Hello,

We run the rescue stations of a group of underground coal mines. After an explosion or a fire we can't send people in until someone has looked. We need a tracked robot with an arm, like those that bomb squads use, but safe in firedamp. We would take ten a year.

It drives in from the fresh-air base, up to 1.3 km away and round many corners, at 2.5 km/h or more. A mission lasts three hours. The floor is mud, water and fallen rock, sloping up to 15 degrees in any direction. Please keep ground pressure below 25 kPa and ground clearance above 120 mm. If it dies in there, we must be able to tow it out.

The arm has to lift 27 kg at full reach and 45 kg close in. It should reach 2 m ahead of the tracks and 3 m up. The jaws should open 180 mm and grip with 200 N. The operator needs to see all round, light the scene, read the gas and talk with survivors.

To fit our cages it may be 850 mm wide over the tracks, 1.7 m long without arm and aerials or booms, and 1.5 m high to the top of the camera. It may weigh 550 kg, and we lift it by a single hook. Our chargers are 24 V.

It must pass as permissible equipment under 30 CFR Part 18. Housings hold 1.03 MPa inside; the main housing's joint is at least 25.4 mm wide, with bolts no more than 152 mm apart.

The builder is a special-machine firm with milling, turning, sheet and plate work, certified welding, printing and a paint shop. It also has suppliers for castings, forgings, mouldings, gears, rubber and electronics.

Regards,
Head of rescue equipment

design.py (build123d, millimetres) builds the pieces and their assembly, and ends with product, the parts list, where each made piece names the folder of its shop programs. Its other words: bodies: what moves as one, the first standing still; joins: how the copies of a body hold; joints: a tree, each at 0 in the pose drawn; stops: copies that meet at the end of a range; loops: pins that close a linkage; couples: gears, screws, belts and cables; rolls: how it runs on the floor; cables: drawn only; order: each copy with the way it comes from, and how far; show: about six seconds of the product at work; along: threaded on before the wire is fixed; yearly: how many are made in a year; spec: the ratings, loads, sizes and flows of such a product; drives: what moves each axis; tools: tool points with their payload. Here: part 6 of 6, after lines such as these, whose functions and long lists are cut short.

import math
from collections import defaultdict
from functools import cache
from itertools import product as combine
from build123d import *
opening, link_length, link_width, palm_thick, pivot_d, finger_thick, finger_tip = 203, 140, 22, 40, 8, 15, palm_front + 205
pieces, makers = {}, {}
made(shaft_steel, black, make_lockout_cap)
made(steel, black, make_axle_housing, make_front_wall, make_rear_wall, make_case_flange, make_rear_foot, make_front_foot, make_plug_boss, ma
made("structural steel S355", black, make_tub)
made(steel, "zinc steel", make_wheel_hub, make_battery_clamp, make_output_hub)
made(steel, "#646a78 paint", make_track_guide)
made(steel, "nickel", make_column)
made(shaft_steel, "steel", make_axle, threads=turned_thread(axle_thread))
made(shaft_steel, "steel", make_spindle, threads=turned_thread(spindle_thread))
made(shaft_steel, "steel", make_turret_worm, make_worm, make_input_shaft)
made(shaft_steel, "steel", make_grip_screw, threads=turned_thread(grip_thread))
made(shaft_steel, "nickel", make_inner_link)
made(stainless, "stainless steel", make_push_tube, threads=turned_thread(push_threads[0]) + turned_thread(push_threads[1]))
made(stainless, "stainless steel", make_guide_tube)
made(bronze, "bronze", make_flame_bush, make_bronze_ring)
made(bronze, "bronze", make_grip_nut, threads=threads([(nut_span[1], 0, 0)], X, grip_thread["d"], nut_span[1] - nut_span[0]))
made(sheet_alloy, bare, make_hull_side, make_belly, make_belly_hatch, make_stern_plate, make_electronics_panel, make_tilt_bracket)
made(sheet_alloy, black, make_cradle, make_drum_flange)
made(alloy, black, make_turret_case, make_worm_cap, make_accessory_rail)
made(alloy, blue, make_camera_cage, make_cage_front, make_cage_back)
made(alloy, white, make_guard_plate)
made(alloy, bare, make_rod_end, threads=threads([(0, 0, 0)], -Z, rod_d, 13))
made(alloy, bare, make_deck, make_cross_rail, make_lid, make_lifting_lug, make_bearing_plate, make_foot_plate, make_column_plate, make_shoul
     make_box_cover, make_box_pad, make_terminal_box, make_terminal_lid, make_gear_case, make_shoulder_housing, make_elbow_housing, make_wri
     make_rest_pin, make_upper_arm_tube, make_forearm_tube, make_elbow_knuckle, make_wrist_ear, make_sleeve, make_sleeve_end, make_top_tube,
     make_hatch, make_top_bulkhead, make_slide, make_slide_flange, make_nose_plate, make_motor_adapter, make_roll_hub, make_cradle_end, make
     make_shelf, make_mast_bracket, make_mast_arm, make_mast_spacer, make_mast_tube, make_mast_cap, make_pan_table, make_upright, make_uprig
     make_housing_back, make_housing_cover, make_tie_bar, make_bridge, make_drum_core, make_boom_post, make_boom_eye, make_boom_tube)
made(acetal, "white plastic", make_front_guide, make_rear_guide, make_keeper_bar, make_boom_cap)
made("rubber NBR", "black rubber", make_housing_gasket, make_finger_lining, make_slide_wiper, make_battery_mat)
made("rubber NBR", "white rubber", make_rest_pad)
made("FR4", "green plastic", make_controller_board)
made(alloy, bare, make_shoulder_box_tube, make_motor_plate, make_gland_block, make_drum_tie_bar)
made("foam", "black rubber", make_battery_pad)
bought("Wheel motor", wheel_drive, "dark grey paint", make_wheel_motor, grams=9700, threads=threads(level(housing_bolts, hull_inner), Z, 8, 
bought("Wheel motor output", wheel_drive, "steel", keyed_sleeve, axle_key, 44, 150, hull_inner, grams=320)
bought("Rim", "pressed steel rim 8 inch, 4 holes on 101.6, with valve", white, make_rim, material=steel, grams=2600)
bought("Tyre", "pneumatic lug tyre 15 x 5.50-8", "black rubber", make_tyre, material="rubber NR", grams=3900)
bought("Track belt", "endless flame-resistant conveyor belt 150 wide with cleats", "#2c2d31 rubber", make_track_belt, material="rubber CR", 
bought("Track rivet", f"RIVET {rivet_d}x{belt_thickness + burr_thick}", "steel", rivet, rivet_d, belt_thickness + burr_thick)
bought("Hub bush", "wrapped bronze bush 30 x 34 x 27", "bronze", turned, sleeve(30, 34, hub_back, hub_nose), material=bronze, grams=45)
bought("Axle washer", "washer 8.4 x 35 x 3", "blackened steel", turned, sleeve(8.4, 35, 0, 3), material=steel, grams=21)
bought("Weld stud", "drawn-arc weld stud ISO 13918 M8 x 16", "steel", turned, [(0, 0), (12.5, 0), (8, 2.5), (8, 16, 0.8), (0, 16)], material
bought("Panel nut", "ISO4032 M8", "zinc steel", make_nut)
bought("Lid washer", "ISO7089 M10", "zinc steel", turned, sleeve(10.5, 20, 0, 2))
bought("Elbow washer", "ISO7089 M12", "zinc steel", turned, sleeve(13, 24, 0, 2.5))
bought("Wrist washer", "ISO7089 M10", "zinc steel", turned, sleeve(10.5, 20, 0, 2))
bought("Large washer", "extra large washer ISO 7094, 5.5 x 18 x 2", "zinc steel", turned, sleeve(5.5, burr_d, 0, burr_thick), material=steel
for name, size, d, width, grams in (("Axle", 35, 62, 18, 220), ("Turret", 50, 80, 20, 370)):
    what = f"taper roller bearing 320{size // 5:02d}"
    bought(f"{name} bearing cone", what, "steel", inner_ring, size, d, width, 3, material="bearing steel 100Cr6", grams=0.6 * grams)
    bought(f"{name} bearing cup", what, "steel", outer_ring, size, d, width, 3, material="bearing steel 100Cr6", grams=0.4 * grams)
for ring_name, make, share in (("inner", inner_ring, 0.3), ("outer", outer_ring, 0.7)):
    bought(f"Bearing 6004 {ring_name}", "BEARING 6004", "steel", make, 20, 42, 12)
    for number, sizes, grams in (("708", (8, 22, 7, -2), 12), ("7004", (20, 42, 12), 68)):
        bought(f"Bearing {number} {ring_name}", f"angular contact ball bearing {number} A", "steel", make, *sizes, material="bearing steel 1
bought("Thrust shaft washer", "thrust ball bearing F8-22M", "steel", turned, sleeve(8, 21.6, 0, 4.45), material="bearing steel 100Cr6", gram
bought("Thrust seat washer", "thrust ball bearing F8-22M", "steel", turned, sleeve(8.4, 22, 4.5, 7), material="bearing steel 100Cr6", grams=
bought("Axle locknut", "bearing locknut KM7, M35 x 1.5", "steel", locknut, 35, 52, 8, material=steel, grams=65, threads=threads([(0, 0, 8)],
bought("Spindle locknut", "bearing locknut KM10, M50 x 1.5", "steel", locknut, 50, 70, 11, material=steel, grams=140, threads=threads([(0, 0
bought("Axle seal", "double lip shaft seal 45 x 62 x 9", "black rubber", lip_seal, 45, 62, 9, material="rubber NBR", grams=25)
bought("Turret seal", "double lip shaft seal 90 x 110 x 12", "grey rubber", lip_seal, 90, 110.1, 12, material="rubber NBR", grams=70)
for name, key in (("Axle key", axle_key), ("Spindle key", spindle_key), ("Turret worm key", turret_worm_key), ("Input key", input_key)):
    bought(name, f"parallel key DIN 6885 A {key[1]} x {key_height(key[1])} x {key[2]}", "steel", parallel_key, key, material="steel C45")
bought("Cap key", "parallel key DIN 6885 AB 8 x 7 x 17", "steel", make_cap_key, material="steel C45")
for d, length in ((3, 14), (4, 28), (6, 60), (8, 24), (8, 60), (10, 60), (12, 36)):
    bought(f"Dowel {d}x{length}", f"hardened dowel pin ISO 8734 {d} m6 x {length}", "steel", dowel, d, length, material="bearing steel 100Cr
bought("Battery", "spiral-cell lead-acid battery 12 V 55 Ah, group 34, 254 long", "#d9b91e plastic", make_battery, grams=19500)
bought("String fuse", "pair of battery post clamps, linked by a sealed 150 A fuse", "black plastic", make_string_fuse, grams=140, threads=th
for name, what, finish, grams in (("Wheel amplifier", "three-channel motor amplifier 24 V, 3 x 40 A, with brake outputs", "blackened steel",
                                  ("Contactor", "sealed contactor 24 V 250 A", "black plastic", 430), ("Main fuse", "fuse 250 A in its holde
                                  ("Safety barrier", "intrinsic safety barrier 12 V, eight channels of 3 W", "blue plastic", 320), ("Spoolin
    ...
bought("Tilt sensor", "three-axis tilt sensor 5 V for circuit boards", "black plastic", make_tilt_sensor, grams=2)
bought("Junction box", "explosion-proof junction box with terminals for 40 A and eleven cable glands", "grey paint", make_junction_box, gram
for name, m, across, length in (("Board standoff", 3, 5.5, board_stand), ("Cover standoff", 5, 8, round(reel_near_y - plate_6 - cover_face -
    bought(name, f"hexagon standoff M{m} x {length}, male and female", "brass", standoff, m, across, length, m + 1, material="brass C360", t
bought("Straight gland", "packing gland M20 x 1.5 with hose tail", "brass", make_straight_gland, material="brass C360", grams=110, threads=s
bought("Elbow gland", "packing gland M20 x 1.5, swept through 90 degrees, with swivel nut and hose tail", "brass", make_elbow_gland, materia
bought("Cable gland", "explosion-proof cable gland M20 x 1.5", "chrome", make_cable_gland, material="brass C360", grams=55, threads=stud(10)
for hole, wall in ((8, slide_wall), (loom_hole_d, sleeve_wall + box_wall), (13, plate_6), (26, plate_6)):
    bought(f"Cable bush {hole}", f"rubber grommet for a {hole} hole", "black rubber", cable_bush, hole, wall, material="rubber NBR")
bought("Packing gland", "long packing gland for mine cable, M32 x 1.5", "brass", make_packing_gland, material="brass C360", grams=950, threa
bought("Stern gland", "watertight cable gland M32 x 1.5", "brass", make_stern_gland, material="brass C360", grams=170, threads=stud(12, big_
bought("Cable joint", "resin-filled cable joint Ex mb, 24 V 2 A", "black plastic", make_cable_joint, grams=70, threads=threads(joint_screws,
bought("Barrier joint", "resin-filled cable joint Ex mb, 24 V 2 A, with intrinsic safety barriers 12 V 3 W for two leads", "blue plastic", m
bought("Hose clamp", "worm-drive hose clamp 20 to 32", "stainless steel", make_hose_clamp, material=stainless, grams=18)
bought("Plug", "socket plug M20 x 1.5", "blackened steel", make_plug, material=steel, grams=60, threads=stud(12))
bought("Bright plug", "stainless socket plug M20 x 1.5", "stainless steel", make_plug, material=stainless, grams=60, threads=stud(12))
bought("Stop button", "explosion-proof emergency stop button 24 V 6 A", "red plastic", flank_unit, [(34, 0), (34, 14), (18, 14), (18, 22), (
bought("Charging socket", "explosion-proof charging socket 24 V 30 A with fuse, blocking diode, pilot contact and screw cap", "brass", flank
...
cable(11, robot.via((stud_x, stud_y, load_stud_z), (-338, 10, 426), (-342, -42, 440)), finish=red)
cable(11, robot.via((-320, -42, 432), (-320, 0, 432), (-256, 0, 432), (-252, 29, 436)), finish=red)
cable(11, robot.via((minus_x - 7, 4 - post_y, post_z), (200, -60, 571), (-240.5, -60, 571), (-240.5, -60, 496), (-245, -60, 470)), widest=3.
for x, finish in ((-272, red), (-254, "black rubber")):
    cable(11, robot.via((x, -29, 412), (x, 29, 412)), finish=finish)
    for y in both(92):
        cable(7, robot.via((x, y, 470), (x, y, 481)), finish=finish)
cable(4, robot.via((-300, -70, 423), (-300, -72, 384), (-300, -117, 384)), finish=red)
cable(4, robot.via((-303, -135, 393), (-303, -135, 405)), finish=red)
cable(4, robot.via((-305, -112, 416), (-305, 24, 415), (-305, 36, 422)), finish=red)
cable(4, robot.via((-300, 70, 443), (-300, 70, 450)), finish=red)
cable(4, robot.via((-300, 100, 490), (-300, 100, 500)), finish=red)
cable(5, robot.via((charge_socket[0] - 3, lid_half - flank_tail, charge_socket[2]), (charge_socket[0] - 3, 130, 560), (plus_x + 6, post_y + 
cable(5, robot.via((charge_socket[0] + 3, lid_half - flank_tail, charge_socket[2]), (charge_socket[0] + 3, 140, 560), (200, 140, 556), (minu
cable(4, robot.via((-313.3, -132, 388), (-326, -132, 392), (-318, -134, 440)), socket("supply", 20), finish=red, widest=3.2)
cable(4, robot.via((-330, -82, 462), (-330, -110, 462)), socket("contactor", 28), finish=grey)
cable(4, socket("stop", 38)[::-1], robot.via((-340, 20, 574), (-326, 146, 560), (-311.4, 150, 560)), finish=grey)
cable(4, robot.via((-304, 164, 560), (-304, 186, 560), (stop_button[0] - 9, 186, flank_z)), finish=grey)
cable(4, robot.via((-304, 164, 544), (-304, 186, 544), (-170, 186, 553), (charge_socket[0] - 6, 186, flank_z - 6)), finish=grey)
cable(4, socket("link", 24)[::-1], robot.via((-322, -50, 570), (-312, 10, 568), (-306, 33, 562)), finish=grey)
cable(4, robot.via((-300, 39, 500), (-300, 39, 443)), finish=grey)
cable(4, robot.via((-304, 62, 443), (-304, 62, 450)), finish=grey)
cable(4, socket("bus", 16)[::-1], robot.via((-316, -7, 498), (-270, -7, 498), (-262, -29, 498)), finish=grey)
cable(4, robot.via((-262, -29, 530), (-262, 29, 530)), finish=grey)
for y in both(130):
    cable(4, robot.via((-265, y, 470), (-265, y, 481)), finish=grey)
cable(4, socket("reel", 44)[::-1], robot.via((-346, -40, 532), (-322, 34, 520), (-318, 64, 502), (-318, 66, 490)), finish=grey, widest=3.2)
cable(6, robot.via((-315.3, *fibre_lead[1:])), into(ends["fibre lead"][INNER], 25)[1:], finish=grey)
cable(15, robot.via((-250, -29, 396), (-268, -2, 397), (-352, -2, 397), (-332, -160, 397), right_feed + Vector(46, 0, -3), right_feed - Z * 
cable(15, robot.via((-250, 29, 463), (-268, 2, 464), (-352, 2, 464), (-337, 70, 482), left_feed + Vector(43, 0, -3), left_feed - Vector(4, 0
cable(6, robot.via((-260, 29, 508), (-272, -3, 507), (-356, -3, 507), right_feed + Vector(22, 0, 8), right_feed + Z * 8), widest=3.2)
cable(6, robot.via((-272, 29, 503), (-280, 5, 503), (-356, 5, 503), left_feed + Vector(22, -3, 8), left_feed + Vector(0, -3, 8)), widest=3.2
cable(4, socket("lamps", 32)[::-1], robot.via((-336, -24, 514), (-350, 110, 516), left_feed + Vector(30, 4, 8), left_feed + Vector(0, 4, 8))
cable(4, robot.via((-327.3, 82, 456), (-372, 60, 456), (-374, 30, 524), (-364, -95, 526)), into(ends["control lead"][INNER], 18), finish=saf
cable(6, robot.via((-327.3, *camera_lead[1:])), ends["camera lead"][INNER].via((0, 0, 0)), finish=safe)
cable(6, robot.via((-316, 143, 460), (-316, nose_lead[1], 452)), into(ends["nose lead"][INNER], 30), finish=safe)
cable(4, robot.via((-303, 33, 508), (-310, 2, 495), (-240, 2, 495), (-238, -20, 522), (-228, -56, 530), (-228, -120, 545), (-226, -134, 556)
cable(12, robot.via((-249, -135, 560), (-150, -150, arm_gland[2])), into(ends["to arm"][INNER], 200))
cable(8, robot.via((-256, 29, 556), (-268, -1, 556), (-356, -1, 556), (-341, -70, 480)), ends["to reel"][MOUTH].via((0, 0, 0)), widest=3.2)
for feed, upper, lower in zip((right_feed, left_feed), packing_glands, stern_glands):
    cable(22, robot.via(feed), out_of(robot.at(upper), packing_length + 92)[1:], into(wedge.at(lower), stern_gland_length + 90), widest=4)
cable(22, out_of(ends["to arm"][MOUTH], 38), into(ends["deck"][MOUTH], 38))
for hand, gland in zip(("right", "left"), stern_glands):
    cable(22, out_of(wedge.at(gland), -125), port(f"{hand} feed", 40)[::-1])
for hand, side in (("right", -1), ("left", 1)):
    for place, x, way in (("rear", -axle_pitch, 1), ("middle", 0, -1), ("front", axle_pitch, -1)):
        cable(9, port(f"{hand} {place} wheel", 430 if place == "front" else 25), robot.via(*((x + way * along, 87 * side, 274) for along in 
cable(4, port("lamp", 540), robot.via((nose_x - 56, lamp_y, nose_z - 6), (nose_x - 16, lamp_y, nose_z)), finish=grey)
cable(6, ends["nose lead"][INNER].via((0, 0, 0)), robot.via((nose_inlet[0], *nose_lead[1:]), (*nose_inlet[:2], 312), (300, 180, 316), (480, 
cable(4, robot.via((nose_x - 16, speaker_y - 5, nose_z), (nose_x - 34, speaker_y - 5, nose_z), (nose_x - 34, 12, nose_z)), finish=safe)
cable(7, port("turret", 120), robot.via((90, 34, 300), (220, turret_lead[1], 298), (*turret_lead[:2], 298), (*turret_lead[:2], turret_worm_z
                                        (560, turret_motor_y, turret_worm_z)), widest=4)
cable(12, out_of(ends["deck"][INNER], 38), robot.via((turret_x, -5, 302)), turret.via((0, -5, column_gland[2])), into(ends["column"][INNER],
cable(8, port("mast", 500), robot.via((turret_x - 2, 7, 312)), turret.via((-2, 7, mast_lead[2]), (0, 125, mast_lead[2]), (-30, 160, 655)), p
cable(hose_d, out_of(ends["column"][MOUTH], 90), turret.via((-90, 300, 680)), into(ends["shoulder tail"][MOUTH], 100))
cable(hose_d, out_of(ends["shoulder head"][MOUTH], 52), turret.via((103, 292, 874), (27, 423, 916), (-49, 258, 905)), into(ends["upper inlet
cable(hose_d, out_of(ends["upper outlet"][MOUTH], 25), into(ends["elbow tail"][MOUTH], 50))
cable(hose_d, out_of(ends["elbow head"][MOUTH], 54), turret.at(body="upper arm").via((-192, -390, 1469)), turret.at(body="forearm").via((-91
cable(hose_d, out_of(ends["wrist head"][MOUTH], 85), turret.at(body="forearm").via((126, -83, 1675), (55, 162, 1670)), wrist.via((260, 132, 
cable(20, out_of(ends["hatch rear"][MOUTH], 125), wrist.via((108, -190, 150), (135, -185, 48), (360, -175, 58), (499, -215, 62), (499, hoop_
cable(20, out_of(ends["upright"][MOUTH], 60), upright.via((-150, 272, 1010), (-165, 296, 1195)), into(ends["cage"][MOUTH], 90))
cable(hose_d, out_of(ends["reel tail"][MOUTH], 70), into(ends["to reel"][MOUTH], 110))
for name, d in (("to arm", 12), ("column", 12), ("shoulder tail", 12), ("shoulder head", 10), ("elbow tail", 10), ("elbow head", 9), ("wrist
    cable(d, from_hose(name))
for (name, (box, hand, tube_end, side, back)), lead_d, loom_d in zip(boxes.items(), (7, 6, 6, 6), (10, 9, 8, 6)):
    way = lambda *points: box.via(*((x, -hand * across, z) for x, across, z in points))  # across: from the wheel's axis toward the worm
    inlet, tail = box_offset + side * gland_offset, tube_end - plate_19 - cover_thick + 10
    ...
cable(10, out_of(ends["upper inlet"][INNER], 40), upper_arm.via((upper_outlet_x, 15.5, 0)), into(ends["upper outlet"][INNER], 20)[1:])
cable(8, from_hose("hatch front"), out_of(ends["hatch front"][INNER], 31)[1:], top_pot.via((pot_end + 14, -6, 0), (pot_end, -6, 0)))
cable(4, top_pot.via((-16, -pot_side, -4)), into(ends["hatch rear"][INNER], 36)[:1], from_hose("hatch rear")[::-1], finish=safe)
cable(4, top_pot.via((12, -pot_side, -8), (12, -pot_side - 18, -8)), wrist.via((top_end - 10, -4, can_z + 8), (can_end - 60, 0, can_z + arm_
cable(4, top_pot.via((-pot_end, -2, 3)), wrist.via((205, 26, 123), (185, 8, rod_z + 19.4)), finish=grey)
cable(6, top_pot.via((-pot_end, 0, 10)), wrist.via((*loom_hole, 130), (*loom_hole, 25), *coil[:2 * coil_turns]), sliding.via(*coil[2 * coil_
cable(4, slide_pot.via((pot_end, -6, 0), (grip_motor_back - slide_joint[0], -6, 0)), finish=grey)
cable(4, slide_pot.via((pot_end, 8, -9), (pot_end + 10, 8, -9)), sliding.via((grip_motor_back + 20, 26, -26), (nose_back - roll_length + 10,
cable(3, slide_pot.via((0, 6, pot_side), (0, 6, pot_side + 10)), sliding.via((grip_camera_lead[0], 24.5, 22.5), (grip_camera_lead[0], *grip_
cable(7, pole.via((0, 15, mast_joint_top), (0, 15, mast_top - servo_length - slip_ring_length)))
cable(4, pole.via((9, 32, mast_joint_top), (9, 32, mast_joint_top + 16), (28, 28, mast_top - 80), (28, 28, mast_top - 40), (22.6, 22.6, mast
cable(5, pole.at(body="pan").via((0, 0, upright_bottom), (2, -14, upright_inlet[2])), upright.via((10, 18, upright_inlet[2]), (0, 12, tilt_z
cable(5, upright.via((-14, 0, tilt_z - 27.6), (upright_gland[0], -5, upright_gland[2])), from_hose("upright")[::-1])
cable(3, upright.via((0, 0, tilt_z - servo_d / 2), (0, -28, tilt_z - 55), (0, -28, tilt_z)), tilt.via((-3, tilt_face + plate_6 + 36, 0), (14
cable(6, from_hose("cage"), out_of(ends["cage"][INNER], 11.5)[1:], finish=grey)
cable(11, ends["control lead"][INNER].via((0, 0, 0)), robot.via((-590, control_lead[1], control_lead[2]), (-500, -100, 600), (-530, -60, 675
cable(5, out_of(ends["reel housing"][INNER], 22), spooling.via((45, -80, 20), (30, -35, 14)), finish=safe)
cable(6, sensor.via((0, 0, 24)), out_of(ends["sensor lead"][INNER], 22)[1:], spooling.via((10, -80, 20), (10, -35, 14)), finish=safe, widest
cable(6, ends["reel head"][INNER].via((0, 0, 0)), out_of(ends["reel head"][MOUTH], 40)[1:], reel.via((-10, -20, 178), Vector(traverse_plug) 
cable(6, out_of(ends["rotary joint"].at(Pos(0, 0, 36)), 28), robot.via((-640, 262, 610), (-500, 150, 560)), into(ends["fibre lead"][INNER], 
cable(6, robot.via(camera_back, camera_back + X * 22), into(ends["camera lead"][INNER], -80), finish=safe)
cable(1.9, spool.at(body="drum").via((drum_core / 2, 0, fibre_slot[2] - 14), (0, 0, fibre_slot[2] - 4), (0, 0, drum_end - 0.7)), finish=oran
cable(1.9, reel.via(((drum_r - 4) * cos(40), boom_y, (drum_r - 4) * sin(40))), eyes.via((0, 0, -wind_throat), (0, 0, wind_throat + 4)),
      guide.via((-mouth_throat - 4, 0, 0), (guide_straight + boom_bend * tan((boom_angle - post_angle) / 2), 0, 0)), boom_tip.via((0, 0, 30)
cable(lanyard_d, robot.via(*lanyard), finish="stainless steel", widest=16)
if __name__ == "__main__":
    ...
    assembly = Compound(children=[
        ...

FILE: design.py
        *[place * shape("Rest pin") for place in places["Rest pin"]],  # Rest pin
        *[place * shape("Bolt M10x16") for place in places["Bolt M10x16"]],  # Bolt M10x16
        *[place * shape("Cap screw M10x40") for place in places["Cap screw M10x40"]],  # Cap screw M10x40
        *[place * shape("Bright plug") for place in places["Bright plug"]],  # Bright plug
        *[place * shape("Right box tube") for place in places["Right box tube"]],  # Right box tube
        *[place * shape("Motor 200 W") for place in places["Motor 200 W"]],  # Motor 200 W
        *[place * shape("Motor 200 W shaft") for place in places["Motor 200 W shaft"]],  # Motor 200 W shaft
        *[place * shape("Elbow reducer input") for place in places["Elbow reducer input"]],  # Elbow reducer input
        *[place * shape("Elbow reducer") for place in places["Elbow reducer"]],  # Elbow reducer
        *[place * shape("Elbow reducer output") for place in places["Elbow reducer output"]],  # Elbow reducer output
        *[place * shape("Cap screw M8x35") for place in places["Cap screw M8x35"]],  # Cap screw M8x35
        *[place * shape("Elbow knuckle") for place in places["Elbow knuckle"]],  # Elbow knuckle
        *[place * shape("Forearm tube") for place in places["Forearm tube"]],  # Forearm tube
        *[place * shape("Wrist housing") for place in places["Wrist housing"]],  # Wrist housing
        *[place * shape("Bolt M8x12") for place in places["Bolt M8x12"]],  # Bolt M8x12
        *[place * shape("Elbow washer") for place in places["Elbow washer"]],  # Elbow washer
        *[place * shape("Cap screw M12x35") for place in places["Cap screw M12x35"]],  # Cap screw M12x35
        *[place * shape("Left box tube") for place in places["Left box tube"]],  # Left box tube
        *[place * shape("Motor 150 W") for place in places["Motor 150 W"]],  # Motor 150 W
        *[place * shape("Motor 150 W shaft") for place in places["Motor 150 W shaft"]],  # Motor 150 W shaft
        *[place * shape("Wrist reducer input") for place in places["Wrist reducer input"]],  # Wrist reducer input
        *[place * shape("Wrist reducer") for place in places["Wrist reducer"]],  # Wrist reducer
        *[place * shape("Wrist reducer output") for place in places["Wrist reducer output"]],  # Wrist reducer output
        *[place * shape("Sleeve") for place in places["Sleeve"]],  # Sleeve
        *[place * shape("Top tube") for place in places["Top tube"]],  # Top tube
        *[place * shape("Top wall") for place in places["Top wall"]],  # Top wall
        *[place * shape("Camera can") for place in places["Camera can"]],  # Camera can
        *[place * shape("Sleeve end") for place in places["Sleeve end"]],  # Sleeve end
        *[place * shape("Wrist ear") for place in places["Wrist ear"]],  # Wrist ear
        *[place * shape("Top flange") for place in places["Top flange"]],  # Top flange
        *[place * shape("Rod bush") for place in places["Rod bush"]],  # Rod bush
        *[place * shape("Cable bush 12") for place in places["Cable bush 12"]],  # Cable bush 12
        *[place * shape("Barrier joint") for place in places["Barrier joint"]],  # Barrier joint
        *[place * shape("Button screw M4x16") for place in places["Button screw M4x16"]],  # Button screw M4x16
        *[place * shape("Top bulkhead") for place in places["Top bulkhead"]],  # Top bulkhead
        *[place * shape("Extension motor") for place in places["Extension motor"]],  # Extension motor
        *[place * shape("Extension motor output") for place in places["Extension motor output"]],  # Extension motor output
        *[place * shape("Lead screw") for place in places["Lead screw"]],  # Lead screw
        *[place * shape("Lead nut") for place in places["Lead nut"]],  # Lead nut
        *[place * shape("Push tube") for place in places["Push tube"]],  # Push tube
        *[place * shape("Button screw M5x16") for place in places["Button screw M5x16"]],  # Button screw M5x16
        *[place * shape("Top cover") for place in places["Top cover"]],  # Top cover
        *[place * shape("Rod end") for place in places["Rod end"]],  # Rod end
        *[place * shape("Wrist washer") for place in places["Wrist washer"]],  # Wrist washer
        *[place * shape("Cap screw M10x45") for place in places["Cap screw M10x45"]],  # Cap screw M10x45
        *[place * shape("Slide") for place in places["Slide"]],  # Slide
        *[place * shape("Slide flange") for place in places["Slide flange"]],  # Slide flange
        *[place * shape("Slide wiper") for place in places["Slide wiper"]],  # Slide wiper
        *[place * shape("Front guide") for place in places["Front guide"]],  # Front guide
        *[place * shape("Rear guide") for place in places["Rear guide"]],  # Rear guide
        *[place * shape("Countersunk screw M4x10") for place in places["Countersunk screw M4x10"]],  # Countersunk screw M4x10
        *[place * shape("Cable bush 8") for place in places["Cable bush 8"]],  # Cable bush 8
        *[place * shape("Countersunk screw M4x12") for place in places["Countersunk screw M4x12"]],  # Countersunk screw M4x12
        *[place * shape("Button screw M6x10") for place in places["Button screw M6x10"]],  # Button screw M6x10
        *[place * shape("Nose plate") for place in places["Nose plate"]],  # Nose plate
        *[place * shape("Roll gearmotor") for place in places["Roll gearmotor"]],  # Roll gearmotor
        *[place * shape("Roll gearmotor output") for place in places["Roll gearmotor output"]],  # Roll gearmotor output
        *[place * shape("Roll bearing outer") for place in places["Roll bearing outer"]],  # Roll bearing outer
        *[place * shape("Roll bearing inner") for place in places["Roll bearing inner"]],  # Roll bearing inner
        *[place * shape("Motor adapter") for place in places["Motor adapter"]],  # Motor adapter
        *[place * shape("Grip motor") for place in places["Grip motor"]],  # Grip motor
        *[place * shape("Grip motor output") for place in places["Grip motor output"]],  # Grip motor output
        *[place * shape("Cap screw M4x10") for place in places["Cap screw M4x10"]],  # Cap screw M4x10
        *[place * shape("Roll hub") for place in places["Roll hub"]],  # Roll hub
        *[place * shape("Cap screw M4x25") for place in places["Cap screw M4x25"]],  # Cap screw M4x25
        *[place * shape("Palm") for place in places["Palm"]],  # Palm
        *[place * shape("Grip nut") for place in places["Grip nut"]],  # Grip nut
        *[place * shape("Grip screw") for place in places["Grip screw"]],  # Grip screw
        *[place * shape("Dowel 6x60") for place in places["Dowel 6x60"]],  # Dowel 6x60
        *[place * shape("Inner link") for place in places["Inner link"]],  # Inner link
        *[place * shape("Outer link") for place in places["Outer link"]],  # Outer link
        *[place * shape("Finger") for place in places["Finger"]],  # Finger
        *[place * shape("Finger lining") for place in places["Finger lining"]],  # Finger lining
        *[place * shape("Dowel 8x60") for place in places["Dowel 8x60"]],  # Dowel 8x60
        *[place * shape("Cap screw M5x60") for place in places["Cap screw M5x60"]],  # Cap screw M5x60
        *[place * shape("Hatch") for place in places["Hatch"]],  # Hatch
        *[place * shape("Accessory rail") for place in places["Accessory rail"]],  # Accessory rail
        *[place * shape("Cradle") for place in places["Cradle"]],  # Cradle
        *[place * shape("Button screw M5x8") for place in places["Button screw M5x8"]],  # Button screw M5x8
        *[place * shape("Gas meter") for place in places["Gas meter"]],  # Gas meter
        *[place * shape("Cradle end") for place in places["Cradle end"]],  # Cradle end
        *[place * shape("Button screw M5x12") for place in places["Button screw M5x12"]],  # Button screw M5x12
        *[place * shape("Latch") for place in places["Latch"]],  # Latch
        *[place * shape("Guard plate") for place in places["Guard plate"]],  # Guard plate
        *[place * shape("Button screw M3x8") for place in places["Button screw M3x8"]],  # Button screw M3x8
        *[place * shape("Mast spacer") for place in places["Mast spacer"]],  # Mast spacer
        *[place * shape("Mast tube") for place in places["Mast tube"]],  # Mast tube
        *[place * shape("Mast arm") for place in places["Mast arm"]],  # Mast arm
        *[place * shape("Mast cap") for place in places["Mast cap"]],  # Mast cap
        *[place * shape("Hollow gearmotor") for place in places["Hollow gearmotor"]],  # Hollow gearmotor
        *[place * shape("Hollow gearmotor output") for place in places["Hollow gearmotor output"]],  # Hollow gearmotor output
        *[place * shape("Slip ring") for place in places["Slip ring"]],  # Slip ring
        *[place * shape("Slip ring rotor") for place in places["Slip ring rotor"]],  # Slip ring rotor
        *[place * shape("Cable joint") for place in places["Cable joint"]],  # Cable joint
        *[place * shape("Button screw M4x12") for place in places["Button screw M4x12"]],  # Button screw M4x12
        *[place * shape("Pan table") for place in places["Pan table"]],  # Pan table
        *[place * shape("Upright") for place in places["Upright"]],  # Upright
        *[place * shape("Cable bush 13") for place in places["Cable bush 13"]],  # Cable bush 13
        *[place * shape("Upright cap") for place in places["Upright cap"]],  # Upright cap
        *[place * shape("Cap screw M5x20") for place in places["Cap screw M5x20"]],  # Cap screw M5x20
        *[place * shape("Tilt bracket") for place in places["Tilt bracket"]],  # Tilt bracket
        *[place * shape("Camera cage") for place in places["Camera cage"]],  # Camera cage
        *[place * shape("Cage back") for place in places["Cage back"]],  # Cage back
        *[place * shape("Cage front") for place in places["Cage front"]],  # Cage front
        *[place * shape("Cap screw M6x8") for place in places["Cap screw M6x8"]],  # Cap screw M6x8
        *[place * shape("Zoom camera") for place in places["Zoom camera"]],  # Zoom camera
        *[place * shape("Zoom camera glass") for place in places["Zoom camera glass"]],  # Zoom camera glass
        *[place * shape("Mast lamp") for place in places["Mast lamp"]],  # Mast lamp
        *[place * shape("Mast lamp glass") for place in places["Mast lamp glass"]],  # Mast lamp glass

        *[place * shape("Button screw M5x14") for place in places["Button screw M5x14"]],  # Button screw M5x14
        *[place * shape("Bolt M8x30") for place in places["Bolt M8x30"]],  # Bolt M8x30
        *[place * shape("Reel foot") for place in places["Reel foot"]],  # Reel foot
        *[place * shape("Reel bracket") for place in places["Reel bracket"]],  # Reel bracket
        *[place * shape("Rear camera") for place in places["Rear camera"]],  # Rear camera
        *[place * shape("Reel frame") for place in places["Reel frame"]],  # Reel frame
        *[place * shape("Drum sensor") for place in places["Drum sensor"]],  # Drum sensor
        *[place * shape("Drum tie bar") for place in places["Drum tie bar"]],  # Drum tie bar
        *[place * shape("Bridge") for place in places["Bridge"]],  # Bridge
        *[place * shape("Boom post") for place in places["Boom post"]],  # Boom post
        *[place * shape("Boom eye") for place in places["Boom eye"]],  # Boom eye
        *[place * shape("Traverse") for place in places["Traverse"]],  # Traverse
        *[place * shape("Traverse carriage") for place in places["Traverse carriage"]],  # Traverse carriage
        *[place * shape("Fibre eye") for place in places["Fibre eye"]],  # Fibre eye
        *[place * shape("Reel box tube") for place in places["Reel box tube"]],  # Reel box tube
        *[place * shape("Button screw M6x25") for place in places["Button screw M6x25"]],  # Button screw M6x25
        *[place * shape("Tie bar") for place in places["Tie bar"]],  # Tie bar
        *[place * shape("Drum core") for place in places["Drum core"]],  # Drum core
        *[place * shape("Fibre") for place in places["Fibre"]],  # Fibre
        *[place * shape("Drum flange") for place in places["Drum flange"]],  # Drum flange
        *[place * shape("Slip clutch") for place in places["Slip clutch"]],  # Slip clutch
        *[place * shape("Slip clutch hub") for place in places["Slip clutch hub"]],  # Slip clutch hub
        *[place * shape("Reel end plate") for place in places["Reel end plate"]],  # Reel end plate
        *[place * shape("Keeper bar") for place in places["Keeper bar"]],  # Keeper bar
        *[place * shape("Cap screw M6x30") for place in places["Cap screw M6x30"]],  # Cap screw M6x30
        *[place * shape("Bearing 6004 outer") for place in places["Bearing 6004 outer"]],  # Bearing 6004 outer
        *[place * shape("Bearing 6004 inner") for place in places["Bearing 6004 inner"]],  # Bearing 6004 inner
        *[place * shape("Rotary joint") for place in places["Rotary joint"]],  # Rotary joint
        *[place * shape("Rotary joint rotor") for place in places["Rotary joint rotor"]],  # Rotary joint rotor
        *[place * shape("Housing back") for place in places["Housing back"]],  # Housing back
        *[place * shape("Spooling controller") for place in places["Spooling controller"]],  # Spooling controller
        *[place * shape("Cover standoff") for place in places["Cover standoff"]],  # Cover standoff
        *[place * shape("Housing gasket") for place in places["Housing gasket"]],  # Housing gasket
        *[place * shape("Housing cover") for place in places["Housing cover"]],  # Housing cover
        *[place * shape("Guide tube") for place in places["Guide tube"]],  # Guide tube
        *[place * shape("Flex hose") for place in places["Flex hose"]],  # Flex hose
        *[place * shape("Boom tube") for place in places["Boom tube"]],  # Boom tube
        *[place * shape("Boom cap") for place in places["Boom cap"]],  # Boom cap
        *[place * shape("Set screw M4x10") for place in places["Set screw M4x10"]],  # Set screw M4x10
        *[place * shape("Ferrule") for place in places["Ferrule"]],  # Ferrule
        *[place * shape("Fibre plug") for place in places["Fibre plug"]],  # Fibre plug
    ])

product = {
    "name": "Tracked mine rescue robot with turret arm and fibre reel",
    "yearly": 10,
    "pieces": {name: pieces[name] for name in places},
    "bodies": dict(bodies),
    "joins": joins,
    "joints": joints,
    "stops": stops,
    "loops": loops,
    "couples": couples,
    "drives": drives,
    # The tyres roll on the inside of the belts, not on the floor
    "rolls": {"along": [1, 0, 0], "wheels": [[name, tyre] for name, tyre in tyres.items()]},
    "tools": [{"on": palm, "at": gripper.point((finger_tip - 40, 0, 0)), "payload_kg": 27}],
    "cables": cables,
    "order": robot.steps,
    "show": [
        {"move": {"roll": 400, "reel": 230, "level wind": 20, "pan": 50, "tilt": -20}, "seconds": 1.4},
        {"move": {"turret": 35, "shoulder": -75, "elbow": 35, "wrist": -10, "twist": 115, "pan": -15}, "seconds": 1.8},
        {"move": {"extension": 150}, "seconds": 0.8},
        {"move": {"grip": -19}, "seconds": 0.7},
        {"move": {"turret": -20, "shoulder": -15, "elbow": 10, "wrist": 0, "extension": 0, "twist": 25, "tilt": 10}, "seconds": 1.8},
    ],
    "spec": {"grams": 550000, "volts": 24},
}
